We build household appliances for a large consumer-electronics brand, which reopens our price every year. It wants a robot vacuum cleaner for flats with hard floors, rugs and pets. Owners expect it to clean under beds and along skirting boards on its own, cope with hair, and return to the dock that the brand already sells. They empty and rinse the dust container by hand and don't want to buy bags. They clear tangled hair and change worn parts at home.

It sits in the lower middle of the market, so cost weighs heavily: each part and each minute of assembly must earn its place. We plan 100,000 a year. It works indoors, at 5 to 40 °C, in fine dust. We mould plastics and assemble in-house. Regional suppliers offer castings, pressings, turned parts, extrusions, springs, rubber, foam, textiles, motors, cells and circuit assembly.

| Need | Target or limit |
|---|---|
| Gap that it passes and turns in | 370 mm, with everything that sticks out |
| Height | 85 mm at most |
| Mass, empty | 3 kg at most |
| Suction, inlet shut | 2,700 Pa |
| Dust container | 0.6 l or more; 0.2 kg of dirt |
| Working time at full power | 40 min or more |
| Speed | 0.25 m/s or more |
| Door sills | climbs 18 mm |
| Push on furniture before it notices | 5 N at most |
| Stairs | stops at the edge from full speed |
| Dock | 19 V, 0.6 A; two sprung pins 74 mm apart, 45 mm out from its back wall, working 6 to 12 mm above the floor |
| Safety | IEC 60335-2-2 |

---

**What the loads come to**

I plan for 2.4 kg plus 0.2 kg of dirt, so 2.6 × 9.81 = 25.5 N on the floor. The caster takes about 3 N and the roller about 2 N (estimates still to be tested), which leaves about 10 N on each drive wheel. If carpet drag is a fifth of the weight, each wheel pushes 2.6 N. The hard cases are the sill, a jammed brush and the edge of a stair.

**A low disc, with the air going backwards and forwards**

| Choice | Taken | Weighed | Why it loses |
|---|---|---|---|
| Plan | disc, 325 mm | square front | To turn in 370 mm, its corners must lie within 185 mm of the centre, so a square is 262 mm wide. The wheel modules alone span 279 mm over their screw lugs. |
| Navigation | gyroscope and wheel counts | scanning turret | 20 mm of turret on a 75.5 mm body makes 95.5 mm. |
| Fan | in the body | in the dust bin | It takes about 0.05 l, and puts a motor and contacts into something that people rinse. |
| Wheel motor | on the arm's pivot | on the wheel's axis | A 31 mm motor on the tyre's inner side would start 66 mm from the middle; the roller's guard reaches 92 mm. |

The disc costs corner cleaning, so a side brush at the right reaches 167 mm from the centre line. Doing without a turret costs knowledge of the room: coverage is less systematic.

The roller lies between the wheels and throws dirt back into a bin that slides out at the rear. Air rises through mesh, foam and a pleated filter, then comes forward over the roller through a flat duct to the fan. The bin's outlet is only 64 × 5.4 mm, because height is short. At 8 l/s the air runs at 23 m/s there, a dynamic pressure of 320 Pa. That is the price of a low body.

**Wheels that press down when they pull**

A 5,500 rpm motor drives through 4 × 4.17 × 3.75 = 62.5:1. At 88 rpm, a 65 mm tyre gives 0.30 m/s.

The gear case is the swing arm, with its pivot 55 mm ahead of the axle. A spring pulls with about 11 N at a lever of 28.5 mm, so it presses the tyre down with 11 × 28.5 / 55 = 5.7 N. That is less than the 10 N on the wheel, and the arm rests on its upper stop.

Traction adds to the spring, because the floor is 32.5 mm below the pivot. A pull of (10 − 5.7) × 55 / 32.5 = 7.3 N swings the arm down and lifts the body. It needs 0.24 N·m and a grip of about 0.7.

| Drive | Needs | Has |
|---|---|---|
| Each wheel | 0.08 N·m on carpet, 0.24 at a sill | 0.12 rated, 0.45 peak |
| Roller, 1,250 rpm | 0.04 N·m (2.2 N of drag at 18 mm) | 0.04 rated, 0.15 peak |
| Side brush, 150 rpm | light sweeping | 0.025 rated, 0.08 peak |

At peak, the last wheel gear carries 450 / 18 = 25 N. On 5.8 mm of face at module 0.8, with a form factor of 0.25, that is 22 MPa, a third of the 65 MPa or so at which acetal yields; fatigue and wear are to be tested. The axle runs in two 685 ball bearings.

**Getting over a sill**

The bumper's nose is raised to 21.3 mm over the middle 136 mm. The sill passes below it and meets a 32° ramp of the bottom cover, then a 38° ramp on the caster's fork. Beside the nose the bumper's lower edge is at 17 mm, so a sill met at a slant can read as a wall. So before the controller takes a touch on one side for a wall, it has to back the robot off, turn it towards that side in small steps and try again until it is square on. That routine isn't in the model yet; whether it finds the angle is to be tested.

**A roller that follows the floor**

Its frame hangs on two pegs 51 mm ahead of the roller and moves 5 mm up and 2 mm down. A silicone bellows joins it to the chassis. The motor rides on the frame, so three 2:1 gear stages keep their centres. There is no encoder; motor current shows a jam.

**Touch and edges**

Two springs of 0.16 N/mm hold the bumper out. They are compressed 6 mm at rest and 10 mm at the end of its 4 mm travel: 2 × 1.6 = 3.2 N. A tongue between two posts lets a hit on one side swing the bumper onto that side's switch.

The front cliff sensors look down 19 mm ahead of the caster's wheel. Stopping from 0.3 m/s in that distance takes 0.3² / (2 × 0.019) = 2.4 m/s², or 6 N from the shorted wheel motors.

**Materials and processes at 100,000 a year**

| Pieces | Material, process | What it asks of the shape |
|---|---|---|
| Shell, bumper, covers, bin, cases | ABS, injection moulded | walls near 2 mm, draft of about 0.5 to 1°, slides for vents and ports |
| Chassis, roller frame, gear arms | PC-ABS, injection moulded | as above; tougher, since they carry the loads |
| Gears | acetal, moulded | thick middles are cored out; the free gears run on steel pins, the brushes' last gears in bronze bushes, and the wheels' last gears are pressed onto the axles |
| Motor pinions | PA6, moulded; the roller's brass, hobbed | pressed onto the shafts |
| Tyres, roller blades | TPE, moulded over ABS | the hub or core is the insert |
| Caster fork and wheel, side brush | PA6, moulded | bristles are moulded in |
| Window, button | PC, moulded | pass infrared and lamp light |
| Axles | stainless 303, turned, ground, milled | one diameter |
| Caster stem | steel, cold headed | upset collar |
| Charging plates | brass, stamped, nickel plated | one bent strip |
| Bellows, flap, lip, bumper pad | silicone or EPDM, compression moulded | undercuts are allowed, as they strip off the mould |
| Gaskets, fan mounts, shaft seal | foam, EPDM, felt, die-cut | flat |
| Springs | steel wire, coiled | plain hooks or closed ends |

Motors, fan, battery, sensors, switches, bearings and pleated filter are bought. The three circuit boards are FR4, assembled by a supplier.

**Power and leads**

Four 18650 cells give 14.4 V × 2.6 Ah = 37 Wh, and 19 V from the dock can fill them to 16.8 V. With every drive at its peak they give 7.85 A, plus 0.1 A for the electronics: too close to the 8 A of fuse and pack, so the controller must slow the fan then. Sensors and wheels use one plug family, brushes, fan and dock a second, and the battery a third, so no sensor's plug fits a motor's, the dock's or the battery's socket. Wheel leads leave along the pivot's axis, 9 mm beside it, so a full swing of the arm moves them by only about 4 mm. The battery lead has a loop, so that the pack can be drawn out and unplugged.

**Assembly and service**

Gearboxes, caster and bin are built aside. Onto the chassis go sensors, caster and exhaust duct, then roller frame, fan, duct, side drive, wheel modules and boards. The shell plugs in with one lead and is screwed on from below. Bumper, bin, bottom cover, battery and roller follow. The owner frees the roller's guard by two catches, pulls out the caster by hand, and reaches the battery behind two screws.

**Check against the brief**

| Target | Verdict |
|---|---|
| 370 mm gap | passing: met, 331 mm over brush and bumper; turning: missed by the side brush's soft bristles, which sweep a circle of 402 mm and bend at the walls, while all stiff parts stay within 330 mm |
| Height 85 mm | met: 75.5 mm |
| 3 kg | 2.4 kg is an estimate; to be tested |
| 2,700 Pa | fan rated at 3,000 Pa at 25,300 rpm, inlet shut, as a 2,700 Pa fan would leave nothing for leaks. They may cost 300 Pa; to be tested. The fan takes 28 × (3,000 / 2,700)^1.5 = 33 W instead of 28 W, or 0.35 A more. The battery can spare 0.4 A at most, as 2.6 Ah lasts 40 min at 3.9 A, so leaks beyond 300 Pa have to be sealed |
| 0.6 l, 0.2 kg | met: 179 cm² × 5.2 cm, less 0.14 l for the filter well and some for slopes, is about 0.7 l |
| 40 min | 37 Wh / 50 W = 44 min, but only 2.6 Ah / 3.85 A = 40.5 min at the higher current that I allow for; to be tested, as the fan leaves next to no margin. Ageing soon uses that up, so the pack needs cells of more than 2.6 Ah |
| 0.25 m/s | met: 0.30 m/s at the motor's rated speed |
| 18 mm sill | square on, to be tested, as it hangs on grip: the tyre meets a square edge at acos(14.5 / 32.5) = 63.5°, and tan 63.5° = 2 is more than plain rubber grips, so the tread must hook on or the tyre grow; missed at a slant where the bumper's flank meets it first, which the controller has to cure |
| 5 N push | 3.2 N from the springs; switches and hits on the flank to be tested |
| Stairs | to be tested; the 19 mm leave nothing for the sensors' delay, and a shorted motor brakes less as it slows, so the motors must be driven backwards |
| Dock | met: plates 22 × 16 mm, centred 74 mm apart, 44 mm behind the front and 9.2 mm up; finding the dock is to be tested |
| IEC 60335-2-2 | to be tested |
| 5 to 40 °C, fine dust | not shown; the heat at 40 °C has to be worked out, and the gearboxes tested in dust |
| Hair | the roller comes out without tools; how much winds on is to be tested |
| Price | not costed |

The other weak spots stay open. Suction falls as soon as air flows. The roller's drive has no margin over its estimated load, so it needs a stronger motor unless measurements show less drag. Only the right vent carries the exhaust. There is no emergency stop: the button or a missing bin halts the drives.

One question for the buyer: may the soft bristles brush the walls while the robot turns in 370 mm? A side brush of 185 − 136 = 49 mm radius would stay clear, but it would reach only 102 + 49 = 151 mm from the centre line, 13 mm short of a skirting board that the bumper touches.

The model below has the side brush of 65 mm radius; a shorter one waits for the buyer's answer.

design.py (build123d, millimetres) builds the pieces and their assembly, and ends with product, the parts list, where each made piece names the folder of its shop programs. Its other words: bodies: what moves as one, the first standing still; joins: how the copies of a body hold; joints: a tree, each at 0 in the pose drawn; stops: copies that meet at the end of a range; couples: gears, screws, belts and cables; followers: pushed along until they touch; rolls: how it runs on the floor; springs: their two ends; cables: drawn only; order: each copy with the way it comes from, and how far; show: about six seconds of the product at work; along: threaded on before the wire is fixed; bends: pressed aside as the other moves; limbs: a latch, tab or flap that bends as part of its piece; yearly: how many are made in a year; spec: the ratings, loads, sizes and flows of such a product; drives: what moves each axis; tools: tool points with their payload. Part 1 of 4:

FILE: design.py
"""X is the robot's right, y forward, z up."""

import math
from functools import cache

from build123d import *


# Mouldings and screws
WALL = 2.0
DRAFT, DEEP_DRAFT = 1.0, 0.55  # degrees, on low and on tall walls
PILOT, CLEAR, BOSS = 2.3, 3.2, 6.4  # for 2.9 thread-forming screws
SMALL_PILOT, SMALL_CLEAR, SMALL_BOSS = 1.75, 2.5, 5.2  # for 2.2 thread-forming screws
TIGHT, SNUG = 0.06, 0.02  # interference of a press fit in plastic, and of one round a small pin
SEAT = 2.9  # length over which a moulded seat grips
PIN = 2.0  # ISO 2338 pins for gears and hinges
SPRUE_HOLE = 6.0  # left where a central sprue is drilled out
BEAD = 0.2  # an undercut that strips off its mould
GASKET_T = 3.0  # soft foam, squeezed by a third
PORT_GASKET = (4.0, 3.0)  # thickness and width of the bin's seals: open-cell sponge, 15 kPa when squeezed by a quarter

# Skin
RADIUS, HEIGHT, SKIRT = 162.5, 75.5, 2.2
RIM_Z, WAIST_Z, SHOULDER_Z, LEAN = 17.0, 19.5, 73.5, 2.5
BELLY_Z, BELLY_R, RIM_R = 9.5, 132.5, 160.0
BELLY_TOP = BELLY_Z + WALL
BIN_ANGLE, BAND_Z = 52.3, 67.7  # half the bin's arc, and the top of its opening
VENT_ROWS, VENT_COLUMNS, VENT_TOP, VENT_RISE = 11, 9, 61.7, 3.5
VENT_START, VENT_STEP, VENT_WIDE, VENT_HIGH, VENT_DIMPLE = 56.5, 2.65, 4.1, 3.5, 0.8
CATCH_HALF, CATCH_TOP, EYE_HALF, EYE_TOP, EYE_X = 37.0, 69.4, 12.4, 73.0, 7.2
CATCH_PINS = [(-30, -143), (30, -143)]
SHELL_END = -3.0  # the skirt ends behind the bumper
FACE_R, FACE_Z, CEILING = 140.5, 73.7, 71.7
BROW_R, LEDGE_R, LEDGE_Z, APRON_Z = 148.0, 153.4, 73.0, 66.0  # the shell's front edge
BUTTON_Y, BUTTON_LONG, BUTTON_WIDE, BUTTON_TRAVEL = 130.0, 30.0, 12.0, 0.25
BUTTON_BOARD_Z, BUTTON_SCREW_X = 63.4, 31.0
KEY_D, KEY_BODY, KEY_TOP, KEY_SOCKET = 3.5, 3.45, 5.0, 1.0  # C&K PTS645, and how far the button reaches over its plunger
LEAD_CLIP_X, LEAD_CLIPS = -48.0, (40.0, -10.0, -55.0)  # under the shell, for the rear receiver's lead

# Chassis
DECK_Z, DECK_TOP, DECK_R, BOSS_TOP = 20.0, 22.0, 155.5, 29.0
BAY_ROOF, BAY_LID, BAY_TOP, BAY_REAR, BAY_FRONT = 67.1, 69.5, 71.4, -41.9, -39.6  # the bin's bay and the wall ahead of it
TOWER_TOP, RIB, RIB_TOP = 62.0, 1.4, 30.0
REAR_TOWER = (121, -80)
TOWERS = [REAR_TOWER, (147, -8), (52, 61.5), (90, 112)]  # deep screws into the shell
COVER_SCREWS = [(108, -60), (140, 0), (56, 72), (62, 108)]
COVER_MIDDLE, COVER_R, COVER_STEP = (0, 57), 157.0, 148.6  # beyond the step, the cover runs out under the bumper's strips
NOSE_Y, NOSE_SLOPE, NOSE_HALF, NOSE_Z = 139.0, 32.0, 66.0, 21.3  # a 20 mm sill passes under the bumper's raised nose, and meets this ramp
TONGUE_HALF, TONGUE_Y, DECK_NOSE = 13.0, (150.5, 155.0), 152.0  # the ramp's tip stands in a notch of the deck
BATTERY, BATTERY_Y, BATTERY_ROOF = (70.0, 38.0, 38.0), 88.0, 51.6
BATTERY_Z, BATTERY_PLUG_Y, BATTERY_PAD_X = BATTERY_ROOF - BATTERY[2] / 2 - 0.05, 99.6, 26.0
BATTERY_PLUG, BATTERY_WAY = (10.0, 8.5, 11.9), (-53.5, 4.8)  # a JST VH plug on the pack's end; end and half width of its way through the deck
DOOR_SCREW = (49, BATTERY_Y)
PLATE_X, PLATE_LONG, PLATE_Y, PLATE_WIDE = 26.0, 22.0, 120.0, 16.0  # charging plates
PLATE_T, PLATE_Z, PLATE_TAB, PLATE_FOOT, PLATE_SCREW_X = 0.5, 9.2, 26.0, 58.0, 53.5
PLATE_EYE, PLATE_EYE_Z = 1.5, 24.0
CLIFF, CLIFF_Z, CLIFF_HIGH = (20.0, 9.0), 18.0, 6.5
CLIFFS = [(40, 140, -16, 90), (140, 30, 90, 0)]  # x, y, turn, and the way to its two hooks; the front pair looks down 19 ahead of the caster's wheel
WALL_SENSOR, BIN_SENSOR = (136, 50, 45), (66, -30, 58)  # tops of their posts
FOAM, FOAM_R, FOAM_ANGLE = (48.0, 47.0, 6.0), 152.0, -21.0  # exhaust foam

# Boards
BOARD_T = 1.6
MAIN_X, MAIN_DEEP, MAIN_Y, MAIN_Z, MAIN_HOLES, MAIN_REST = (-76.0, 60.0), 52.0, 94.0, 56.0, (48.0, 20.0), (-64, 92)
FRONT_R, FRONT_ARC, FRONT_Z, FRONT_POST, FRONT_REST = (129.0, 150.0), 30.0, 44.0, (62, 119), (13, 139)
HOOD_R, HOOD_ARC, HOOD_HIGH, HOOD_WALL = (140.5, 154.0), 26.0, 11.2, 1.3
PAIR_ANGLES, PAIR_APART, RECEIVER_ANGLES = (111.0, 90.0, 69.0), 8.3, (97.5, 82.5)
HOOD_FIN = 1.1  # between two tunnels of the hood
BUTTON_BOARD = (70.0, 14.0)
# JST side-entry headers: pitch, depth, height, side wall, overhang
HEADERS, PLUG_OUT = {"PH": (2.0, 7.6, 4.8, 0.95, 0.0), "XH": (2.5, 11.5, 6.1, 1.2, 3.6), "VH": (3.96, 15.4, 8.5, 0.0, 7.4)}, 2.0
MOUTHS, VH_HOLE = {"PH": 6.25, "XH": 9.2, "VH": 13.4}, 1.7  # from their pins to the mouth; the holes for the battery's header
# Sensors and wheel modules are on PH, brushes, fan and dock on XH, and the battery on VH, so that no plug fits a socket where it does harm
PLUGS = {"Two-way socket": ("PH", 2), "Three-way socket": ("PH", 3), "Five-way socket": ("PH", 5), "Six-way socket": ("PH", 6), "Eight-way socket": ("PH", 8),
         "Motor socket": ("XH", 2), "Dock socket": ("XH", 3), "Four-way socket": ("XH", 4), "Battery socket": ("VH", 3)}
# Sockets of the main board: piece, the way that the mouth faces, place along that edge
SOCKETS = {
    "left wheel": ("Six-way socket", 180, -7), "left drop": ("Two-way socket", 180, 4.5), "left cliff": ("Three-way socket", 180, 13),
    "right wheel": ("Six-way socket", 0, -16.5), "right drop": ("Two-way socket", 0, -5.5), "side brush": ("Motor socket", 0, 2.5),
    "right cliff": ("Three-way socket", 0, 11.5), "wall": ("Three-way socket", 0, 20.5),
    "battery": ("Battery socket", 270, -65), "roller": ("Motor socket", 270, -39), "fan": ("Four-way socket", 270, 28.5), "bin": ("Two-way socket", 270, 39.5),
    "charge": ("Dock socket", 90, -62), "front left cliff": ("Three-way socket", 90, -39), "left bump": ("Two-way socket", 90, -30), "button": ("Five-way socket", 90, -10),
    "front board": ("Eight-way socket", 90, 8), "right bump": ("Two-way socket", 90, 30), "front right cliff": ("Three-way socket", 90, 39),
}

# Bumper
BUMPER_END, BUMPER_Z, BUMPER_LIP, BUMPER_TRAVEL = 2.8, 19.8, 152.4, 4.0
GUIDE_Y, GUIDE_Z, GUIDE_WIDE, GUIDE_POST = 145.0, 30.0, 10.0, 4.0  # a tongue behind the bumper's nose runs between two posts
PAD_Z, PAD_TOP, PAD_T = 21.5, 29.0, 1.5
WINDOW_Z, WINDOW_TOP, WINDOW_START = 42.0, 56.0, 15.0
LUG_R, LUG_STEP, LUG_WIDE, LUG_HIGH = 156.8, 22.5, 5.6, 7.2  # three on each side
STRIP_R, STRIP_SEAT, STRIP_ANGLE, STRIP_ARC = 153.0, 18.8, 33.75, 62.5  # a strip on each side
GATE_D, GATE_STUB, GATE_DIMPLE, GATE_SUNK = 1.8, 0.5, 4.0, 0.6  # the strip's gate lies in a dimple of the face that slides over the bottom cover
BUMPER_PEG, BUMPER_PEG_R, BUMPER_PEG_ANGLE = 4.0, 148.6, 28.25  # from the strip's middle
BUMPER_SPRING_X, BUMPER_SPRING_Y, BUMPER_SPRING_Z = 58.0, (128.0, 146.0), 25.2
BUMP_SWITCH = (75, 119)
SWITCH, SWITCH_HOLES, SWITCH_PIVOT, SWITCH_FREE = (12.8, 6.5, 5.8), 6.5, (-5.6, 5.4), 18.5  # Omron D2F
SWITCH_SWING, SWITCH_HOME = 19.6, 5.4  # its lever is pressed right home, to this distance from the holes

# Gears: module, teeth, profile shift
# Teeth, pins and journals of all four gearboxes get a plastic-safe PAO grease, NLGI 2, before the covers go on
BACKLASH = 0.07  # taken off each tooth
JOURNAL_PLAY, DRIVE_PLAY = 0.08, 0.15  # taken off a moulded journal in a bronze bush, and off the large one of the roller's drive gear
WHEEL_TRAIN = [((0.5, 11, 0.3), (0.5, 44, -0.3)), ((0.6, 12, 0.3), (0.6, 50, -0.3)), ((0.8, 12, 0.3), (0.8, 45, -0.3))]
ROLLER_STAGE = ((0.6, 14, 0.2), (0.6, 28, -0.2))  # three of them
SIDE_TRAIN = [((0.5, 9, 0.35), (0.5, 48, -0.35)), ((0.5, 10, 0.35), (0.5, 50, -0.35))]


def centres(stage):
    (module, small, _), (_, large, _) = stage
    return module * (small + large) / 2


def ratio(stage):
    return stage[1][1] / stage[0][1]


# Wheel modules. Their pieces are drawn about the arm's pivot: x forward, y up, z outward from the robot's middle.
TYRE_D, TYRE_W, TYRE_IN = 65.0, 14.4, 97.1
TREAD, TREAD_DEEP, TREAD_EDGE, TREAD_GROOVE, HUB_R = 24, 1.8, 2.9, 1.5, 28.5
AXLE_Z = TYRE_D / 2
GEAR_1 = centres(WHEEL_TRAIN[0])  # behind the pivot
GEAR_2 = GEAR_1 + centres(WHEEL_TRAIN[1])
ARM = GEAR_2 + centres(WHEEL_TRAIN[2])
ARM_SWING, ARM_ENDS = 28.0, (14.0, 21.0)
LID_OUT, LID_IN, ARM_IN, ARM_FLOOR, ARM_RIM, ARM_OUT, CASE_IN, CASE_OUT = 95.2, 96.6, 112.3, 114.3, 125.4, 127.4, 129.5, 131.5
ARM_PIN_Z, GEAR_PIN = 112.9, 14.0  # where the gears' pins begin, and their length
ARM_SCREWS = [(10.6, 0), (-ARM - 16, 16), (-ARM - 16, -16)]
LEVER, LEVER_AHEAD, FINGER, FINGER_R = 28.5, 7.0, 26.3, 3.5  # the spring's peg, and the finger that presses the drop switch
STOP_R, STOP_D, PEG, TRUNNION, TRUNNION_PLAY, ARM_FLOAT = 24.0, 7.0, 4.4, 8.0, 0.2, 0.15
ANCHOR, SPRING_PLANE = -63.0, 119.5
DROP_SWITCH = (-FINGER * math.sin(math.radians(ARM_SWING)) - FINGER_R - SWITCH_HOME, 27.4)
CASE_REAR, CASE_FRONT, CASE_TOP, CASE_LOW, CASE_CORNERS = -92.0, 18.2, 36.5, -16.5, (16.0, 36.0)
LID_RECESS, LEAD_WAY = 0.4, (32.0, 3.6)  # room beside the tyre; place and width of the channel for the leads that cross the case
CASE_SCREWS, CASE_EAR = [(-95.1, -2), (-74.4, 35), (15.2, 34.5)], 102.5
LID_EAR, EAR_ROOTS, EAR_ROOT_R = 6.6, [(-84, -2), (-68, 24)], 10.0  # the lid's two rear ears widen into its plate
CASE_LUGS, LUG_T = [(116, -42), (135.5, -20), (135.5, 14)], 3.6  # in the chassis
AXLE_D, AXLE_FLAT, AXLE_END, AXLE_SHOULDER, AXLE_CLIP = 5.0, 1.75, 97.6, 107.7, 99.3  # two flats drive the hub
AXLE_BEARING, AXLE_BEARINGS, AXLE_FIT = (5.0, 11.0, 5.0), (109.3, 121.2), 0.004  # 685 on seats ground to k5
WHEEL_MOTOR = (24.4, 30.8, 6.4, 2.0, 7.2, 3.0, 17.0)  # can, length, pilot, shaft, its length, screws, their pitch
CLIP_GROOVE, CLIP_T, CLIP_ROOM = 3.2, 0.6, 0.7  # DIN 6799

# Roller
ROLLER_X, GUARD_HALF, LIP_HALF, GUARD_Z = 7.3, 85.0, 72.0, 6.0
CATCH_X, CATCH_WIDE, LIP_PIN_Z = 38.0, 26.0, 4.7
CLIP_X, CLIP_WIDE, CLIP_LEG, CLIP_TOP, CLIP_GAP, CLIP_BARB = 43.0, 12.0, 1.2, 23.0, 2.8, 1.2  # the hairpin springs of the guard's catches
GEARBOX_IN, GEARBOX_OUT, GEARBOX_R = 79.3, 94.8, 12.2
ROLLER_Y, ROLLER_Z, ROLLER_R, CORE_R, CORE_HALF = -4.0, 18.0, 18.0, 10.0, 71.0
CHEVRON, GROOVE_Z, GROOVE_WIDE, BLADE_T, FLANGE = 2.4, 8.0, 3.6, 1.7, 2.0
TUNNEL_R, FRAME_WALL, FRAME_Z, FRAME_LEDGE = 19.0, 1.8, 9.6, 14.4
HINGE_X, HINGE_Y, HINGE_Z, HINGE_D = 50.0, 47.0, 22.2, 4.0
FRAME_LIFT, FRAME_DROP, REST_END = 5.6, 2.3, -32.5  # degrees; the frame rests on its roller and lip, and follows the floor 5 up and 2 down
DRIVE_SQUARE, DRIVE_BUSH = 7.0, (12.0, 15.0, 5.0)
RETAINER_PITCH, ROOF_Z, ROOF_FRONT, ROOF_LEFT = 28.0, 43.85, 19.0, -68.0
TRAIN_ANGLE, GEARBOX_SCREWS = 38.0, [(24, -15.8), (22, 15.8)]
GEARBOX_FLOOR, GEARBOX_RIM, GEARBOX_PIN_Z, GEAR_FACE, GEAR_STEP = 81.1, 93.2, 80.0, 3.1, 3.9  # the wheels stay 0.4 apart at the ends of their float
ROLLER_MOTOR = (27.7, 38.0, 10.0, 2.3, 13.4, 2.5, 16.0)
PORT_Z, SPIGOT, SPIGOT_END, PORT = 27.0, (60.0, 16.0), -28.6, (65.0, 21.0)
LIP_Y, CAP_X, CAP_D = -22.5, 83.5, 12.4

# Side brush
BRUSH_X, BRUSH_R, BRUSH_KNEE, BRUSH_ARM, BRUSH_Z, BRUSH_SLOPE, BRUSH_ARMS = 102.0, 65.0, 35.0, 28.0, 2.4, 31.0, 3
BRUSH_Y, DISH_R, DISH_Z = 90.0, (15.0, 28.5), 18.0
SIDE_GEAR = centres(SIDE_TRAIN[1])
SIDE_MOTOR_X = SIDE_GEAR + centres(SIDE_TRAIN[0])
SIDE_CASE_R, SIDE_FLOOR, SIDE_RIM, SIDE_TOP, SIDE_BOSS, SIDE_PIN_Z = 15.5, 23.8, 32.0, 33.8, 37.6, 22.7
SIDE_EARS = [(19.2, 0), (-37.4, -17.4), (-31, 19.1)]
SIDE_MOTOR = (24.4, 18.5, 6.4, 2.0, 5.5, 2.0, 17.0)
HUB_Z, HUB_TOP, HEX = 11.5, 17.3, 5.0

# Caster
CASTER_Y, CASTER_R, CASTER_D, CASTER_W, TRAIL = 129.0, 18.0, 20.0, 11.0, 8.0
STEM_D, FORK_TOP, SOCKET_ROOF, SOCKET_TOP, CASTER_PIN = 4.0, 25.0, 27.2, 40.0, 3.0
COLLAR_TOP, CASTER_BUSH, CASTER_FLANGE = 26.0, 7.0, 10.0  # the stem's collar bears on the flange of an acetal bush
FORK_NOSE, FORK_SLOPE = (3.0, 4.5), 38.0  # the fork's front is a ramp that lifts the robot onto a sill
GRIP_RING = (3.2, 0.8)  # an O-ring as a detent, not a seal: it springs out above the socket, and the caster pulls out for cleaning
GRIP_GROOVE = 1.5  # wide enough to take the ring while it is squeezed through the bush

# Fan and duct
FAN_Y, FAN_Z, FAN_TOP, FAN_POST, FAN_LUG_Z, FAN_INLET = 36.0, 46.5, 59.5, 50.7, 52.0, 30.0
FAN_LUG_R, FAN_LUG_ANGLES = 37.0, (35, 145, 250)
IMPELLER_D, FAN_RPM = 52.0, 25300  # its top speed, at full suction
MOUNT_T, FAN_SHOULDER = 1.5, 4.6  # a rubber washer on each side of a lug; the screw's shoulder sets their squeeze
FAN_MOUTH = (40.0, FAN_Y - 24, (FAN_Z + FAN_TOP) / 2, 13.4, 10.4)  # x, y, z, width, height
DUCT = [(-38.6, 37.5, 49.6, 71.3), (-3.0, 33.0, 60.5, 70.95), (56.0, 20.0, 61.1, 70.35)]  # y, half width, bottom, top
DUCT_WALL, DUCT_POST = 1.6, (42, -24, 60)
OUTLET, OUTLET_Z = (64.0, 5.4), 55.6
# The exhaust runs from the fan over the roller's bay, between the bin's bay and the right wheel, to a box behind the right vent
EXHAUST = [(41.2, 21), (41.2, 2), (52, 2), (76, -22), (76, -39.3), (95.2, -39.3), (95.2, -45), (107, -57), (131, -65), (141.5, -36.2), (124, -36.2),
           (106, -23.5), (94.6, -23.5), (94.6, -2), (72, 21)]
EXHAUST_WALL, EXHAUST_FLOOR, EXHAUST_TOP, EXHAUST_SLANT = 1.4, ROOF_Z + WALL, 70.0, 32.0
EXHAUST_BOX_R, EXHAUST_BOX_HALF, EXHAUST_BOSS = 141.0, 25.35, 10.0

# Bin
LATCH_HALF, LATCH_LOW, THUMB_Z, THUMB_TOP = 15.6, 34.7, 37.9, 50.9
GRIP_HALF, GRIP_TOP, GRIP_Y, CREASE_Z, FASCIA_TOP = 29.5, 21.9, -149.5, 30.3, 67.3
LATCH_TRAVEL = THUMB_Z - LATCH_LOW
LATCH_Y, LATCH_SHOULDER, HOOK_HALF, HOOK_TOP, LATCH_SPRING_Y = -156.8, 64.4, 5.0, 70.0, -152.3
HOOK_RAMP, HOOK_PLAY, RUNNER_Z = 25.0, 0.4, (30.0, 61.0)  # degrees; room in the catch's slot; ends of the runners
BIN_HALF, BIN_FRONT, BIN_R, BIN_TOP, FILTER_COVER_TOP, RAIL_X = 92.0, -44.7, 152.0, 62.0, 66.8, 88.0
RAIL_END, RAIL_LEAD = -96.0, 2.5  # the bin rides on two ledges of the bottom cover
INLET, FLAP_STUDS = (58.0, 14.0), [(ROLLER_X - 18, 45.6), (ROLLER_X + 18, 45.6)]
BIN_LID_Z, BIN_HINGE, BIN_LID_SWING = 63.4, (BIN_FRONT + 2.8, 64.5), 270.4  # the lid folds right round, flat against the tub's front
KNUCKLE, KNUCKLE_X, EAR_X = 4.6, (79.0, 88.0), (88.3, 91.3)
LID_CATCH_X, LID_CATCH_WIDE, LID_CATCH_Y, LID_CATCH_Z = 25.5, 9.0, -151.5, 48.0
WELL_HALF, WELL_Y, WELL_Z, WELL_FLOOR, FILTER_INSET = 56.0, (-106.8, BIN_FRONT - 5.1), 41.0, 42.6, 4.0  # the filter's seat
MESH_T, FILTER_FOAM_T, PLEAT_T = 0.5, 3.0, 6.5
FINGER_WELL, FINGER_Y, FINGER_Z = (44.0, 24.0), -122.8, 56.2
MAGNET, MAGNET_SIZE = (66, -54.2), (8.0, 3.0)  # its axis lies along the reed of the bin sensor

SIDEWAYS = Plane.YZ  # sketch x forward, y up; levels along +x
FORWARD = Plane.XZ  # sketch x right, y up; levels along -y


# Sketches and features
def sin(degrees):
    return math.sin(math.radians(degrees))


def cos(degrees):
    return math.cos(math.radians(degrees))


def polar(r, degrees, about=(0, 0)):
    return about[0] + r * cos(degrees), about[1] + r * sin(degrees)


def both(*points):
    """Each point and its mirror image across the robot's middle."""
    return [(side * p[0], p[1]) for p in points for side in (-1, 1)]


def skin(z):
    """Radius of the leaning outer wall."""
    return RADIUS - (z - WAIST_Z) * LEAN / (SHOULDER_Z - WAIST_Z)


def belly(r):
    """Height of the underside."""
    return BELLY_Z + max(r - BELLY_R, 0) * (RIM_Z - BELLY_Z) / (RIM_R - BELLY_R)


def nose(y):
    """Height of the ramp under the nose."""
    return belly(NOSE_Y) + (y - NOSE_Y) * sin(NOSE_SLOPE) / cos(NOSE_SLOPE)


def outline(*points):
    """A polygon; a third number rounds that corner."""
    area = sum(a[0] * b[1] - b[0] * a[1] for a, b in zip(points, points[1:] + points[:1]))
    with BuildSketch() as s:
        Polygon(*[p[:2] for p in points[::1 if area > 0 else -1]], align=None)
        for x, y, r in (p for p in points if len(p) == 3):
            fillet(s.vertices().sort_by_distance((x, y, 0))[0], r)
    return s.sketch


def rects(points, w, h, r=0, turn=0):
    with BuildSketch() as s:
        with Locations(*points):
            RectangleRounded(w, h, r, turn) if r else Rectangle(w, h, turn)
    return s.sketch


def rect(x0, x1, y0, y1, r=0):
    return rects([((x0 + x1) / 2, (y0 + y1) / 2)], abs(x1 - x0), abs(y1 - y0), r)


def discs(points, d):
    with BuildSketch() as s:
        with Locations(*points):
            Circle(d / 2)
    return s.sketch


def disc(d, x=0, y=0):
    return discs([(x, y)], d)


def sector(radii, half):
    """A part of a ring, to both sides of straight ahead."""
    wedge = outline((0, 0), polar(200, 90 - half), polar(200, 90 + half))
    return (disc(2 * radii[1]) - disc(2 * radii[0])) & wedge


def link(a, b, ra, rb=None):
    """Two circles and their outer tangents."""
    rb = rb or ra
    way = math.degrees(math.atan2(b[1] - a[1], b[0] - a[0]))
    side = math.degrees(math.acos((ra - rb) / math.dist(a, b)))
    with BuildSketch() as s:
        with BuildLine():
            ThreePointArc(polar(ra, way + side, a), polar(ra, way + 180, a), polar(ra, way - side, a))
            Line(polar(ra, way - side, a), polar(rb, way - side, b))
            ThreePointArc(polar(rb, way - side, b), polar(rb, way, b), polar(rb, way + side, b))
            Line(polar(rb, way + side, b), polar(ra, way + side, a))
        make_face()
    return s.sketch


def drawn(sketch, a, b, draft=DRAFT, on=Plane.XY):
    """Solids from level a to level b of a plane, narrowing toward b."""
    solids = extrude(sketch, amount=abs(b - a), taper=draft, mode=Mode.PRIVATE).solids()
    return [on.location * Pos(0, 0, a) * (s if b > a else s.mirror(Plane.XY)) for s in solids]


def pad(sketch, a, b, draft=DRAFT, on=Plane.XY):
    add(drawn(sketch, a, b, draft, on))


def pocket(sketch, a, b, draft=DRAFT, on=Plane.XY):
    add(drawn(sketch, a, b, draft, on), mode=Mode.SUBTRACT)


def pierce(sketch, a, b, on=Plane.XY):
    pocket(sketch, a, b, 0, on)


def keep(sketch, a, b, draft=0, on=Plane.XY):
    add(drawn(sketch, a, b, draft, on), mode=Mode.INTERSECT)


def spin(points, mode=Mode.ADD, at=(0, 0), start=0, arc=360):
    """A profile of (radius, height) revolved about an upright axis."""
    section = Pos(*at) * Rot(0, 0, start) * (Plane.XZ * outline(*points))
    return revolve(section, Axis((*at, 0), (0, 0, 1)), arc, mode=mode)


def bores(points, d, a, b, lead=0.4, on=Plane.XY, draft=0):
    """Holes from a to b, with a lead-in at a; a drafted one has its size a third of the way in."""
    way, taper = 1 if b > a else -1, abs(b - a) * sin(draft) / 3
    tool = spin([(0, a), (d / 2 + taper + lead, a), (d / 2 + taper, a + way * lead), (d / 2 - 2 * taper, b), (0, b)], Mode.PRIVATE)
    add([on.location * Pos(*p) * tool for p in points], mode=Mode.SUBTRACT)


def bearing_seat(at, d, a, b):
    """A press seat from a to its shoulder at b: a long lead-in, then the least draft that lets the core out."""
    grip, r, taper = b - math.copysign(SEAT, b - a), (d - TIGHT) / 2, SEAT / 2 * sin(0.6)
    spin([(0, a), (d / 2 + 0.2, a), (r + taper, grip), (r - taper, b), (0, b)], Mode.SUBTRACT, at)


def teeth(module, count, shift, gap_first=False):
    """Involute teeth of 20 degrees; a tooth, or else a gap, points along x."""
    pitch = module * count / 2
    base, tip, root = pitch * cos(20), pitch + module * (1 + shift), pitch - module * (1.25 - shift)
    involute = lambda r: math.tan(math.acos(base / r)) - math.acos(base / r)
    thick = module * (math.pi / 2 + 2 * shift * math.tan(math.radians(20))) - BACKLASH
    half = lambda r: math.degrees(thick / 2 / pitch + involute(pitch) - involute(max(r, base)))
    foot = max(root, base)
    flank = [foot, foot + 0.4 * (tip - foot), tip]
    edges = []
    for k in range(count):
        mid = 360 / count * (k + 0.5 * gap_first)
        at = lambda r, side, turn=0: (*polar(r, mid + turn + side * half(r)), 0)
        for side in (-1, 1):
            edges.append(Edge.make_three_point_arc(*[at(r, side) for r in flank]))
            if root < foot:
                edges.append(Edge.make_line(at(root, side), at(foot, side)))
        edges += [Edge.make_line(at(tip, -1), at(tip, 1)), Edge.make_line(at(root, 1), at(root, -1, 360 / count))]
    with BuildSketch() as s:
        add(Face(Wire(edges)))
    return s.sketch


def dish(gear, hub, face, web=1.6):
    """Cores a moulded gear out from both faces, between hub and rim."""
    module, count, shift = gear
    rim = module * (count / 2 + shift - 1.25) - 1.6
    for top, floor in ((0, (face - web) / 2), (face, (face + web) / 2)):
        spin([(hub, top), (rim, top), (rim - 0.2, floor), (hub + 0.2, floor)], Mode.SUBTRACT)


def hook_window(reach):
    """The opening through which the mould forms a snap hook's barb."""
    return drawn(rect(-1.3, 0.1, -2.4, 2.4), -WALL, reach + 0.05, DEEP_DRAFT)[0]


def snap_hooks(places, reach):
    """Hooks that stand on z = 0 of their places, and hold down a part of this height that lies at x < 0."""
    hook = drawn(rect(-0.5, 1.3, -2, 2), 0, reach + 1.7)[0]
    hook -= drawn(outline((-1.3, reach - 0.9), (0.7, reach + 2.1), (-1.3, reach + 2.1)), -3, 3, 0, FORWARD)
    add([place * hook for place in places])
    add([place * hook_window(reach) for place in places], mode=Mode.SUBTRACT)


def handed(piece):
    return piece.mirror(Plane.XY)


# Shell, faceplate and button
def bin_plan(gap=0.0, front=BIN_FRONT, half=BIN_HALF):
    """The bin from above, open to the rear: straight sides, then wings along two radii."""
    wing = lambda r: (r * sin(BIN_ANGLE) + gap * cos(BIN_ANGLE), gap * sin(BIN_ANGLE) - r * cos(BIN_ANGLE))
    knee = (half + gap - gap * cos(BIN_ANGLE)) / sin(BIN_ANGLE)
    right = [(half + gap, front), wing(knee), wing(240), (wing(240)[0], -240)]
    return outline(*right, *[(-x, y) for x, y in reversed(right)])


def shell_openings():
    """The bin's opening, with the stepped notch for the catch plate above it."""
    opening = drawn(bin_plan(0.8, -80, 112), RIM_Z - 1, BAND_Z, DEEP_DRAFT)
    wide = drawn(rect(-CATCH_HALF, CATCH_HALF, -240, -148), BAND_Z, CATCH_TOP, 0)
    return opening + wide + drawn(rect(-EYE_HALF, EYE_HALF, -240, -148), CATCH_TOP, EYE_TOP)


@cache
def vent_holes():
    """Diamonds on both sides; the rearmost column and the lowest row are only dimples."""
    holes, dimples = [], []
    for row in range(VENT_ROWS):
        z = VENT_TOP - row * VENT_RISE
        for column in range(VENT_COLUMNS):
            angle = VENT_START + VENT_STEP * (column - row % 2 / 2)
            y, w, h = -skin(z) * cos(angle), VENT_WIDE / 2 * sin(angle), VENT_HIGH / 2
            diamond = outline((y - w, z), (y, z - h), (y + w, z), (y, z + h))
            if column and row < VENT_ROWS - 1:
                holes += drawn(diamond, RADIUS + 1, 128, 0, SIDEWAYS)
            else:
                dimples += drawn(diamond, RADIUS + 1, 128, 0, SIDEWAYS)
    floor = spin([(0, RIM_Z), (skin(RIM_Z) - VENT_DIMPLE, RIM_Z), (skin(HEIGHT) - VENT_DIMPLE, HEIGHT), (0, HEIGHT)], Mode.PRIVATE)
    right = holes + [tool - floor for tool in dimples]
    return [tool.mirror(SIDEWAYS) for tool in right], right


@cache
def make_shell():
    inner = lambda z: skin(z) - SKIRT
    middle = [(0, CEILING), (0, FACE_Z), (FACE_R + 0.3, FACE_Z), (FACE_R + 0.4, HEIGHT)]
    with BuildPart() as p:
        spin([*middle, (skin(SHOULDER_Z) - 1.7, HEIGHT, 1.5), (skin(SHOULDER_Z), SHOULDER_Z, 1.5), (skin(RIM_Z), RIM_Z, 1.6), (inner(RIM_Z), RIM_Z),
              (inner(SHOULDER_Z - 1), SHOULDER_Z - 1), (inner(SHOULDER_Z) - 1, SHOULDER_Z), (FACE_R + 2.5, SHOULDER_Z), (FACE_R + 2.3, CEILING)])
        pocket(rect(-240, 240, SHELL_END - 0.6, 240), HEIGHT + 1, RIM_Z - 1, DEEP_DRAFT)
        # The front half ends in a ledge that the bumper's lip slides on
        front = spin([*middle, (BROW_R, HEIGHT, 0.6), (BROW_R + 0.1, LEDGE_Z), (LEDGE_R, LEDGE_Z), (LEDGE_R + 0.2, APRON_Z), (LEDGE_R - 1.6, APRON_Z),
                      (LEDGE_R - 1.8, LEDGE_Z - WALL), (BROW_R - 1.8, LEDGE_Z - WALL), (BROW_R - 2, SHOULDER_Z), (FACE_R + 2.5, SHOULDER_Z), (FACE_R + 2.3, CEILING)], Mode.PRIVATE)
        add(front & drawn(rect(-240, 240, SHELL_END - 2, 240), APRON_Z, HEIGHT, DRAFT)[0])
        add(shell_openings(), mode=Mode.SUBTRACT)
        pad(discs(both(*TOWERS), BOSS + 0.3), FACE_Z - 0.1, TOWER_TOP)
        bores(both(*TOWERS), PILOT, TOWER_TOP, CEILING, draft=DEEP_DRAFT)
        pad(rects([(0, 70), (0, 104)], 150, 1.2) + rects(both((75, 87)), 1.2, 35.2), CEILING, CEILING - WALL, 0)  # stiffening ribs
        pad(rects([(0, FAN_Y)], 36, 1.2), CEILING, CEILING - 1.1, 0)  # holds the duct down on the fan's gasket
        clips = [(LEAD_CLIP_X + way * 1.55, y) for y in LEAD_CLIPS for way in (-1, 1)]
        pad(rects(clips, 1.4, 6), CEILING, BAY_LID + 0.3)
        pad(discs(CATCH_PINS, 4.4), FACE_Z - 0.1, CATCH_TOP)
        pad(discs(CATCH_PINS, PIN), CATCH_TOP, BAND_Z + 0.2, 0)
        button_screws = both((BUTTON_SCREW_X, BUTTON_Y))
        pad(discs(button_screws, SMALL_BOSS), CEILING, BUTTON_BOARD_Z + BOARD_T)
        bores(button_screws, SMALL_PILOT, BUTTON_BOARD_Z + BOARD_T, CEILING, draft=DEEP_DRAFT)
        pierce(button_plan(0) + disc(SPRUE_HOLE), CEILING, FACE_Z)
        for side in vent_holes():
            add(side, mode=Mode.SUBTRACT)
    return p.part


def button_plan(grow, y=BUTTON_Y):
    reach = (BUTTON_LONG - BUTTON_WIDE) / 2
    return link((-reach, y), (reach, y), BUTTON_WIDE / 2 + grow)


def make_faceplate():
    with BuildPart() as p:
        spin([(0, FACE_Z), (FACE_R, FACE_Z), (FACE_R, HEIGHT - 0.3), (FACE_R - 0.3, HEIGHT), (0, HEIGHT)])
        pierce(button_plan(0), FACE_Z, HEIGHT)
    return p.part


def make_button():
    with BuildPart() as p:
        pad(button_plan(1.5, 0), CEILING - 1.5, CEILING - 0.3, 0)  # the play under the shell keeps the key from being held down
        pad(button_plan(-0.2, 0), CEILING - 0.3, HEIGHT)
        chamfer(p.edges().group_by(Axis.Z)[-1], 0.4)
        pocket(button_plan(-1.7, 0), CEILING - 1.5, HEIGHT - 1.5)
        mouth = BUTTON_BOARD_Z + BOARD_T + KEY_TOP - KEY_SOCKET
        pad(disc(KEY_D + 2.4), HEIGHT - 1.5, mouth)
        bores([(0, 0)], KEY_D + 0.1, mouth, mouth + KEY_SOCKET, 0.3)  # rides on the key switch's plunger
        pocket(disc(2.4), mouth + KEY_SOCKET, HEIGHT - 1.5)
    return p.part


def eye_slots():
    return drawn(rects(both((EYE_X, 70.7)), 1.3, 2.4, 0.6), 200, 157, 0, FORWARD)


def make_catch_plate():
    with BuildPart() as p:
        pad(rect(0.15 - CATCH_HALF, CATCH_HALF - 0.15, -170, -138), BAND_Z, CATCH_TOP, 0)
        pad(rect(0.2 - EYE_HALF, EYE_HALF - 0.2, -170, -157.8), CATCH_TOP, EYE_TOP - 0.2)
        spin([(0, BAND_Z), (skin(BAND_Z), BAND_Z), (skin(EYE_TOP), EYE_TOP), (0, EYE_TOP)], Mode.INTERSECT)
        add(eye_slots(), mode=Mode.SUBTRACT)
        pierce(rect(-HOOK_HALF - 0.4, HOOK_HALF + 0.4, LATCH_Y - HOOK_PLAY, LATCH_Y + 7), BAND_Z, CATCH_TOP)  # the latch hooks in here
        bores(CATCH_PINS, PIN + 0.1, CATCH_TOP, BAND_Z, 0.3)
    return p.part


def lug_places():
    return both(*[polar(LUG_R, STRIP_ANGLE + way * LUG_STEP) for way in (-1, 0, 1)])


def bumper_pegs():
    return both(*[polar(BUMPER_PEG_R, STRIP_ANGLE + way * BUMPER_PEG_ANGLE) for way in (-1, 1)])


def bumper_swing():
    """A hit on one side, or on the flank, swings the bumper about the far peg and the nose's guide, until the lug beside the switch stops it; in radians."""
    return BUMPER_TRAVEL / (max(bumper_pegs())[0] + min(abs(x) for x, _ in lug_places()))


def bumper_room(x, y):
    """How far a point of the bumper can go sideways, and back."""
    return bumper_swing() * (GUIDE_Y - y) + 0.3, max(bumper_swing() * (max(bumper_pegs())[0] + abs(x)), BUMPER_TRAVEL)


def cliff_places():
    return [(side * x, y, side * turn) for x, y, turn, _ in CLIFFS for side in (-1, 1)]


def cliff_hooks():
    return [Pos(side * x, y, DECK_TOP) * Rot(0, 0, side * turn + way + half_turn) * Pos(CLIFF[way > 0] / 2 + 1.05, 0)
            for x, y, turn, way in CLIFFS for side in (-1, 1) for half_turn in (0, 180)]


def bump_switch_hooks():
    return [Pos(side * (BUMP_SWITCH[0] + SWITCH[0] / 2 + 0.05), BUMP_SWITCH[1] + 1.8, DECK_TOP) * Rot(0, 0, 90 - side * 90) for side in (-1, 1)]


def lug_slots():
    """Their ends stop the bumper, so that a knock goes straight into the deck."""
    slots = Sketch()
    for x, y in lug_places():
        sway, reach = bumper_room(x, y)
        half = LUG_WIDE / 2 + (RADIUS - y) * sin(DEEP_DRAFT) / 2 + sway
        slots += rect(x - half, x + half, y - LUG_WIDE / 2 - reach, RADIUS + 10)
    return slots


def bumper_slots():
    """The springs hold the strips' pegs against their front ends."""
    r, slots = BUMPER_PEG / 2, []
    for x, y in bumper_pegs():
        sway, reach = bumper_room(x, y)
        slots.append(rect(x - r - sway, x + r + sway, y - r - reach - 0.3, y + r, r - 0.1).face())
    return Sketch(slots)


def cliff_windows(grow):
    return Sketch([rects([(x, y)], CLIFF[0] + grow, CLIFF[1] + grow, 1.5, turn).face() for x, y, turn in cliff_places()])


def fan_lugs():
    return [polar(FAN_LUG_R, a, (0, FAN_Y)) for a in FAN_LUG_ANGLES]


def side_ears():
    return [(BRUSH_X + x, BRUSH_Y + y) for x, y in SIDE_EARS]


def main_holes():
    return both(*[(MAIN_HOLES[0], MAIN_Y + way * MAIN_HOLES[1]) for way in (-1, 1)])


def retainer_screws():
    return both(*[(HINGE_X + way * RETAINER_PITCH / 2, HINGE_Y) for way in (-1, 1)])


def cover_screws():
    return [*both(*COVER_SCREWS), COVER_MIDDLE]


def screws_from_below():
    return cover_screws() + retainer_screws() + both(*CASE_LUGS, DOOR_SCREW, (PLATE_SCREW_X, PLATE_Y))


def chassis_posts():
    """Hollow posts: their places, the level of their foot, and their top."""
    return [(main_holes(), DECK_Z, MAIN_Z), (both(FRONT_POST), DECK_Z, FRONT_Z), (fan_lugs()[:2], DECK_Z, FAN_POST), ([WALL_SENSOR[:2]], DECK_Z, WALL_SENSOR[2]),
            (both(DUCT_POST), ROOF_Z, DUCT_POST[2]), ([BIN_SENSOR[:2]], ROOF_Z, BIN_SENSOR[2])]


def battery_plan(grow):
    return rects([(0, BATTERY_Y)], BATTERY[0] + 2 * grow, BATTERY[1] + 2 * grow, 1 + grow)


def chassis_ports():
    """Dirty air goes back through the lower port, clean air comes forward through the upper one; two windows take the hinges of the bin's lid."""
    inlet = rects([(ROLLER_X, PORT_Z)], PORT[0] - 0.2, PORT[1] - 0.2, 5.4)
    windows = Sketch([rect(side * (KNUCKLE_X[0] - 1), side * (EAR_X[1] + 0.4), 54, BAY_ROOF - 0.05).face() for side in (-1, 1)])
    return drawn(inlet + rects([(0, OUTLET_Z)], *OUTLET, 1) + windows, 200, -BAY_FRONT - 0.5, 0, FORWARD)


def chassis_hollows():
    """What is hollowed from below: bin bay, roller bay, slots and saddles of the roller's hinge, battery bay with its cable way, caster socket."""
    tools = drawn(bin_plan(0.3, BAY_REAR), DECK_Z, BAY_ROOF, DEEP_DRAFT)
    tools += drawn(rect(-95, 95, BAY_FRONT, ROOF_FRONT), DECK_Z, ROOF_Z)
    tools += drawn(rects(both((HINGE_X, 33.5)), 5, 31.4), DECK_Z, BOSS_TOP)
    tools += drawn(rects(both((HINGE_X, HINGE_Y)), 13.6, HINGE_D + 0.5), DECK_Z, HINGE_Z + HINGE_D / 2 + 0.2)
    tools += drawn(battery_plan(0.6), DECK_Z, BATTERY_ROOF, DEEP_DRAFT)
    tools += drawn(rect(BATTERY_WAY[0], -34, BATTERY_PLUG_Y - BATTERY_WAY[1], BATTERY_PLUG_Y + BATTERY_WAY[1]), BELLY_TOP, BATTERY_Z + 9, DEEP_DRAFT)
    return tools + drawn(disc(2 * CASTER_R + 1.4, 0, CASTER_Y), DECK_Z, SOCKET_ROOF)


@cache
def make_chassis():
    with BuildPart() as p:
        pad(disc(2 * DECK_R) + (disc(2 * RIM_R - 0.4) & rect(-200, 200, -200, SHELL_END - 1)), DECK_Z, DECK_TOP, 0)
        pad(bin_plan(2.7, BAY_FRONT) & disc(315.2), DECK_TOP, BAY_LID, DEEP_DRAFT)
        pad(rect(-40, 40, BAY_REAR, BAY_FRONT - 0.5), BAY_LID, BAY_TOP)
        pad(rects(both((70, -90)), 1.4, 94) + rects([(30, -90)], 1.4, 94), BAY_LID, BAY_TOP)
        pad(rect(ROOF_LEFT, 94, BAY_REAR + 1, ROOF_FRONT + 2.1), DECK_TOP, ROOF_Z + WALL)
        for side in (-1, 1):  # walls of the wheel wells
            corners = [(108, -37.6), (CASE_OUT + 0.7, -37.6), (CASE_OUT + 0.7, 68), (CASE_OUT + 2.9, 68), (CASE_OUT + 2.9, -39.8), (108, -39.8)]
            pad(outline(*[(side * x, y) for x, y in corners]), DECK_TOP, TOWER_TOP - WALL, DEEP_DRAFT)
        pad(rect(-94.6, 94.6, BAY_REAR, BAY_FRONT), DECK_Z, BELLY_TOP + 0.3)
        pad(battery_plan(2.6), DECK_TOP, BATTERY_ROOF + WALL, DEEP_DRAFT)
        pad(disc(2 * CASTER_R + 5.4, 0, CASTER_Y) + rect(-11, 11, 108, 116), DECK_TOP, SOCKET_ROOF + WALL)
        pad(disc(CASTER_BUSH + 4.4, 0, CASTER_Y), SOCKET_ROOF + WALL, SOCKET_TOP)
        pad(discs(both(((GUIDE_WIDE + GUIDE_POST) / 2 + 0.15, GUIDE_Y)), GUIDE_POST), SOCKET_ROOF + WALL, GUIDE_Z + WALL + 0.2, 0)
        pad(rects(both(FRONT_REST), 2, 6), SOCKET_ROOF + WALL, FRONT_Z)  # rests of the boards, beside their sockets
        pad(rects([MAIN_REST], 2.2, 9), DECK_TOP, MAIN_Z, DEEP_DRAFT)
        pad(rects(both((HINGE_X, HINGE_Y)), 17.4, 8.4, 1), DECK_TOP, HINGE_Z + HINGE_D / 2 + 2.2)
        # Ribs: under the deck, round the battery and toward the roller; on the deck, between walls and towers
        pad(battery_plan(2.6), DECK_Z, BELLY_TOP + 0.3)
        pocket(battery_plan(0.75), BELLY_TOP, DECK_Z)
        pad(rects(both((18, 44.5)), RIB, 45), DECK_Z, BELLY_TOP + 0.3)
        pad(rects([(-81, 81)], 84, RIB) + rect(-123, MAIN_REST[0], 95 - RIB / 2, 95 + RIB / 2) + rects([(-72, 88), (-105, 88)], RIB, 24), DECK_TOP, RIB_TOP)
        pad(rects(both((18, 43.5)), RIB, 48) + rects([(81, 30)], RIB, 20) + rects(both((110, -52)), 32, RIB), DECK_TOP, RIB_TOP)
        pad(rects([(54, -24)], RIB, 32) + rects([(-58, -16)], RIB, 48), ROOF_Z + WALL, ROOF_Z + 8)
        pad(rects(both((LID_OUT - 8.1, 70.6)), 16, RIB), DECK_TOP, AXLE_Z + 10, DEEP_DRAFT)  # buttresses behind the lids of the wheel cases
        add(chassis_hollows(), mode=Mode.SUBTRACT)
        pierce(rects([(x, BATTERY_Y) for x in range(-27, 28, 9)], 3.5, 26, 1.5), BATTERY_ROOF, BATTERY_ROOF + WALL)
        pocket(rect(-97.5, -35, 9, 41.5, 2), ROOF_Z + 3, DECK_Z)  # way for the roller's motor
        add(chassis_ports(), mode=Mode.SUBTRACT)
        pierce(rect(-CATCH_HALF - 1, CATCH_HALF + 1, -170, -137, 2), BAY_ROOF, BAY_TOP)  # room for the catch plate
        for side in (-1, 1):  # openings for the wheel modules
            corners = [(94.9, -44.4), (107.5, -44.4), (107.5, -37.4), (CASE_OUT + 0.5, -37.4), (CASE_OUT + 0.5, 74.5), (LID_OUT - 0.1, 74.5), (LID_OUT - 0.1, 68.3), (71, 68.3, 2), (71, 42, 2), (94.9, 42)]
            pierce(outline(*[(side * x, *rest) for x, *rest in corners]), DECK_Z, DECK_TOP)
        pocket(rect(106, 137, -42, -35.3), TOWER_TOP, EXHAUST_FLOOR)  # the exhaust duct crosses the right well's wall
        pocket(rects([WALL_SENSOR[:2]], 12, 20), TOWER_TOP, WALL_SENSOR[2])  # the wall sensor sits in that wall, out of the bumper's way
        for x, y, floor in exhaust_screws():
            pierce(disc(CLEAR, x, y), floor - WALL, floor)
        pierce(rect(-NOSE_HALF, NOSE_HALF, DECK_NOSE, RADIUS) + rect(-TONGUE_HALF - 0.4, TONGUE_HALF + 0.4, TONGUE_Y[0] - 0.3, RADIUS), DECK_Z, DECK_TOP)
        pierce(lug_slots(), DECK_Z, DECK_TOP)
        pierce(bumper_slots(), DECK_Z, DECK_TOP)
        snap_hooks(cliff_hooks(), CLIFF_HIGH)
        snap_hooks(bump_switch_hooks(), SWITCH[2])
        pierce(cliff_windows(0.2) + disc(12.8, BRUSH_X, BRUSH_Y), DECK_Z, DECK_TOP)
        pierce(rects(both((PLATE_X + PLATE_T / 2, PLATE_Y)), 1.2, PLATE_WIDE + 0.4), DECK_Z, DECK_TOP)
        pad(discs(both(*TOWERS), 11.4), DECK_TOP, TOWER_TOP, DEEP_DRAFT)
        pocket(discs(both(*TOWERS), 7.4), DECK_Z, TOWER_TOP - WALL, DEEP_DRAFT)
        pierce(discs(both(*TOWERS), CLEAR) + disc(SPRUE_HOLE), ROOF_Z, TOWER_TOP)
        for places, foot, top in chassis_posts():
            pad(discs(places, BOSS + 0.6), foot + WALL, top, DEEP_DRAFT)
            pocket(discs(places, 3.8), foot, top - 10.2, DEEP_DRAFT)
            bores(places, PILOT, top, top - 8.7, draft=DEEP_DRAFT)
        pad(discs(fan_lugs()[2:], BOSS + 0.6), ROOF_Z + WALL, FAN_POST)
        bores(fan_lugs()[2:], PILOT, FAN_POST, ROOF_Z)
        pad(discs(side_ears(), BOSS), DECK_TOP, SIDE_RIM - WALL)
        bores(side_ears(), PILOT, SIDE_RIM - WALL, DECK_Z, draft=DEEP_DRAFT)
        pad(discs(screws_from_below(), BOSS), DECK_TOP, BOSS_TOP)
        bores(screws_from_below(), PILOT, DECK_Z, BOSS_TOP, draft=DEEP_DRAFT)
        bores([(0, CASTER_Y)], CASTER_BUSH - TIGHT, SOCKET_ROOF, SOCKET_TOP)
        # Cradles of the bumper's springs, pegs of its switches, and stays of the foam behind the left vent
        seat = BUMPER_SPRING_Y[0]
        pad(rects(both((BUMPER_SPRING_X, seat + 4.5)), 9.8, 13, 1), DECK_TOP, BOSS_TOP)
        pocket(rects(both((BUMPER_SPRING_X, seat + 6.9)), 6.6, 14), BOSS_TOP, DECK_TOP)
        pad(discs(both(*[(BUMP_SWITCH[0] + way * SWITCH_HOLES / 2, BUMP_SWITCH[1]) for way in (-1, 1)]), PIN - 0.1), DECK_TOP, DECK_TOP + 3, 0)
        pad(foam_stays(), DECK_TOP, DECK_TOP + 9, on=Plane(foam_places()[0]))
    return p.part


def foam_places():
    x, y = polar(FOAM_R, FOAM_ANGLE)
    return [Pos(side * x, y) * Rot(0, 0, side * (FOAM_ANGLE - 90)) for side in (-1, 1)]


def foam_stays():
    return rects([(x, y) for x in (-15, 15) for y in (-FOAM[2] / 2 - 0.9, FOAM[2] / 2 + 0.9)], 5, 1.6)


def exhaust_screws():
    """x, y, and the level of the duct's underside there."""
    return [(79.6, -35.7, EXHAUST_FLOOR), (*polar(EXHAUST_BOX_R + 4, FOAM_ANGLE), DECK_TOP)]


# Underside
def belly_profile(low, high, reach=RIM_R):
    """A layer of the underside, between two heights above its outer face."""
    line = [(0, BELLY_Z), (BELLY_R, BELLY_Z), (reach, belly(reach))]
    return [(r, z + low) for r, z in line] + [(r, z + high) for r, z in reversed(line)]

def brush_dish(grow):
    """The hollow that the side brush turns in."""
    return [(0, BELLY_Z - 1), (DISH_R[1] + grow / 2, BELLY_Z - 1), (DISH_R[1] + grow / 2, BELLY_Z + grow), (DISH_R[0] + grow / 2, DISH_Z + grow), (0, DISH_Z + grow)]


def door_plan(grow):
    return battery_plan(1.5 + grow) + link(*both(DOOR_SCREW), 6.5 + grow) + rect(BATTERY_WAY[0] - 0.8 - grow, -30, BATTERY_Y, BATTERY_PLUG_Y + BATTERY_WAY[1] + 0.8 + grow)


def screw_wells(places):
    pad(discs(places, 10.4), BELLY_TOP, DECK_Z)
    pocket(discs(places, 6.8), BELLY_Z, DECK_Z - WALL)
    pierce(discs(places, CLEAR), BELLY_Z, DECK_Z)


def nose_layer(low, high, half=NOSE_HALF):
    """A layer of the nose's ramp, between two heights above its outer face."""
    ends = (NOSE_Y - 4, RIM_R + 2)
    return drawn(outline(*[(y, nose(y) + low) for y in ends], *[(y, nose(y) + high) for y in reversed(ends)]), -half, half, 0, SIDEWAYS)


def ledge_plan(grow):
    """The two ledges that the bin rides on; each ends in a point, on the flat of the underside."""
    x, y = RAIL_X - grow, RAIL_END - 2.5 * grow
    return Sketch([outline((side * x, -30), (side * x, y), (side * (x + 30), y + 32), (side * (x + 30), -30)).face() for side in (-1, 1)])


@cache
def make_bottom_cover():
    front = rect(-200, 200, SHELL_END - 1, 200)
    with BuildPart() as p:
        spin(belly_profile(-0.5, WALL))
        add(nose_layer(-0.5, WALL + 0.3))
        spin(brush_dish(WALL), at=(BRUSH_X, BRUSH_Y))
        spin(brush_dish(0), Mode.SUBTRACT, at=(BRUSH_X, BRUSH_Y))
        screw_wells(cover_screws())
        spin(belly_profile(-20, 0, 180), Mode.SUBTRACT)
        add(nose_layer(-20, 0, 100), mode=Mode.SUBTRACT)
        # The front half runs out under the bumper and leaves no upright edge below it
        tongue = rect(-TONGUE_HALF, TONGUE_HALF, *TONGUE_Y)
        pierce(front - (disc(2 * COVER_R) & rect(-200, 200, -10, DECK_NOSE - 0.5)) - tongue, 0, 30)
        pierce(rect(-NOSE_HALF, NOSE_HALF, NOSE_Y, RADIUS) - tongue, DECK_Z, 30)
        pierce(tongue, DECK_TOP + 0.5, 30)
        pierce(front - disc(2 * COVER_STEP) - rect(4 - NOSE_HALF, NOSE_HALF - 4, 0, 200), RIM_Z - 0.2, 30)
        outward = math.degrees(math.atan2(BRUSH_Y, BRUSH_X))  # the dish is open toward the strip above it
        pierce(Rot(0, 0, outward) * rect(COVER_STEP - 1.6, RADIUS, -19.5, 19.5), 0, 30)
        pierce(bin_plan(0.3, BIN_FRONT + 1) - ledge_plan(-0.3), 0, DECK_TOP)
        pierce(discs(both(REAR_TOWER), 7), 0, DECK_TOP)
        lead_in = outline((RAIL_END, BELLY_TOP - 1.2), (RAIL_END + 6, BELLY_TOP + 0.1), (RAIL_END, BELLY_TOP + 0.1))
        pierce(lead_in, -RAIL_X - 8, RAIL_X + 8, SIDEWAYS)
        wheels = rects(both((112.7, 10)), 34.6, 84, 2)
        pierce(wheels + rect(-100, 100, -30, 23) + rects(catch_places(-30), CATCH_WIDE + 2, 9, 1), 0, DECK_TOP)
        plates = rects(both((PLATE_X + PLATE_LONG / 2, PLATE_Y)), PLATE_LONG + 1, PLATE_WIDE + 1, 0.4)
        pierce(plates + cliff_windows(0.8) + disc(2 * CASTER_R + 1.4, 0, CASTER_Y) + disc(13.4, BRUSH_X, BRUSH_Y) + door_plan(0.25), 0, DECK_TOP)
    return p.part


def make_battery_door():
    with BuildPart() as p:
        pad(door_plan(0), BELLY_Z, BELLY_TOP, 0)
        pad(rects([(0, BATTERY_Y + y) for y in (-12, 12)], 66, 1.2), BELLY_TOP, BELLY_TOP + 1.8, 0)
        screw_wells(both(DOOR_SCREW))
    return p.part


def make_charging_plate():
    t, far = PLATE_T, PLATE_LONG
    section = outline((0, PLATE_TAB), (0, PLATE_Z, 2 * t), (far, PLATE_Z, 2 * t), (far, DECK_Z - t, t), (PLATE_FOOT - PLATE_X, DECK_Z - t), (PLATE_FOOT - PLATE_X, DECK_Z),
                      (far - t, DECK_Z, 2 * t), (far - t, PLATE_Z + t, t), (t, PLATE_Z + t, t), (t, PLATE_TAB))
    with BuildPart() as p:
        pad(section, -PLATE_WIDE / 2, PLATE_WIDE / 2, 0, FORWARD)
        pierce(disc(CLEAR, PLATE_SCREW_X - PLATE_X), DECK_Z - 1, DECK_Z)
        pierce(disc(PLATE_EYE, 0, PLATE_EYE_Z), 0, t, SIDEWAYS)  # the lead is soldered in here
    return p.part


# Bumper
def bumper_outside():
    return [(RADIUS, BUMPER_Z), (RADIUS, PAD_TOP), (skin(PAD_TOP + 2), PAD_TOP + 2), (skin(SHOULDER_Z), SHOULDER_Z, 1.5), (skin(SHOULDER_Z) - 1.7, HEIGHT - 0.3, 1.5)]


def window_section(out=0.0, gap=0.0):
    """Wider outside, so that the window wedges in from the front."""
    edge = lambda z, way: [(skin(z) - SKIRT - out, z - way * 0.06 * out), (skin(z) + out, z + way * 0.06 * (SKIRT + out))]
    return edge(WINDOW_Z + gap, -1) + edge(WINDOW_TOP - gap, 1)[::-1]


@cache
def make_bumper():
    inner = lambda z: skin(z) - SKIRT
    with BuildPart() as p:
        for x, y in lug_places():
            rise = (RADIUS - y) * sin(DEEP_DRAFT)
            pad(rect(x - LUG_WIDE / 2 - rise, x + LUG_WIDE / 2 + rise, BUMPER_Z - 3, BUMPER_Z + LUG_HIGH - 0.2 + rise), -RADIUS, LUG_WIDE / 2 - y, DEEP_DRAFT, FORWARD)
        seats = both((BUMPER_SPRING_X, BUMPER_SPRING_Z))
        pad(rects(seats, 6.8, 1.6) + rects(seats, 1.6, 6), -RADIUS, -BUMPER_SPRING_Y[1], DEEP_DRAFT, FORWARD)
        pad(rects(seats, 4.6, 1.4) + rects(seats, 1.4, 4.6), -BUMPER_SPRING_Y[1], 3 - BUMPER_SPRING_Y[1], 3, FORWARD)
        pad(rects(both((BUMP_SWITCH[0] + 4, DECK_TOP + SWITCH[2] / 2)), 2.6, 4.6), -RADIUS, -BUMP_SWITCH[1] - SWITCH_HOME - BUMPER_TRAVEL, DEEP_DRAFT, FORWARD)
        pad(rect(-GUIDE_WIDE / 2 - 0.2, GUIDE_WIDE / 2 + 0.2, GUIDE_Z - 0.2, GUIDE_Z + WALL), -RADIUS, 3 - GUIDE_Y, DEEP_DRAFT, FORWARD)
        pad(rect(-0.9, 0.9, 24, GUIDE_Z + 1), -RADIUS, -CASTER_Y - CASTER_R - 2.8 - BUMPER_TRAVEL, DEEP_DRAFT, FORWARD)  # stops on the caster's socket
        spin([(0, BUMPER_Z), (inner(BUMPER_Z) + 1, BUMPER_Z), (inner(40) + 1, 40), (0, 40)], Mode.INTERSECT)
        spin([(inner(BUMPER_Z), BUMPER_Z), *bumper_outside(), (BUMPER_LIP, HEIGHT), (BUMPER_LIP, LEDGE_Z + 0.5), (inner(LEDGE_Z), LEDGE_Z + 0.2)], arc=180)
        pierce(rect(-200, 200, -10, BUMPER_END), 0, HEIGHT + 1)
        pierce(rect(-NOSE_HALF - 2, NOSE_HALF + 2, NOSE_Y + 2, RADIUS + 1), 0, NOSE_Z)
        spin(window_section(1), Mode.SUBTRACT, start=WINDOW_START, arc=180 - 2 * WINDOW_START)
        bores(lug_places(), SMALL_PILOT, BUMPER_Z, BUMPER_Z + LUG_HIGH + 1.5, 0.3, draft=DEEP_DRAFT)
    return p.part


def make_bumper_window():
    with BuildPart() as p:
        spin(window_section(gap=0.08), start=WINDOW_START + 0.1, arc=179.8 - 2 * WINDOW_START)
    return p.part


def make_bumper_pad():
    with BuildPart() as p:
        spin([(RADIUS, PAD_Z), (RADIUS + PAD_T, PAD_Z, 0.5), (RADIUS + PAD_T, PAD_TOP, 0.5), (RADIUS, PAD_TOP)], start=1.5, arc=177)
    return p.part


def strip_holes():
    return [polar(LUG_R, way * LUG_STEP) for way in (-1, 0, 1)]


def strip_gate():
    return polar(LUG_R, LUG_STEP / 4)


def make_bumper_strip():
    with BuildPart() as p:
        spin([(STRIP_R, RIM_Z), (RADIUS, RIM_Z, 1.6), (RADIUS, BUMPER_Z), (STRIP_R, BUMPER_Z)], start=-STRIP_ARC / 2, arc=STRIP_ARC)
        for way in (-1, 1):
            peg = polar(BUMPER_PEG_R, way * BUMPER_PEG_ANGLE)
            pad(link(peg, polar(LUG_R, way * BUMPER_PEG_ANGLE), 3.5), RIM_Z, BUMPER_Z, 0)
            spin([(0, BUMPER_Z), (BUMPER_PEG / 2, BUMPER_Z), (BUMPER_PEG / 2, DECK_TOP + 0.3), (BUMPER_PEG / 2 - 0.5, DECK_TOP + 0.8), (0, DECK_TOP + 0.8)], at=peg)
        pierce(discs(strip_holes(), SMALL_CLEAR), RIM_Z, BUMPER_Z)
        pocket(discs(strip_holes(), 4.7), RIM_Z, STRIP_SEAT)  # the screws' heads lie flush
        pocket(disc(GATE_DIMPLE, *strip_gate()), RIM_Z, RIM_Z + GATE_SUNK)
        pad(disc(GATE_D, *strip_gate()), RIM_Z + GATE_SUNK, RIM_Z + GATE_SUNK - GATE_STUB)  # the most that the gate leaves when it tears off
    return p.part
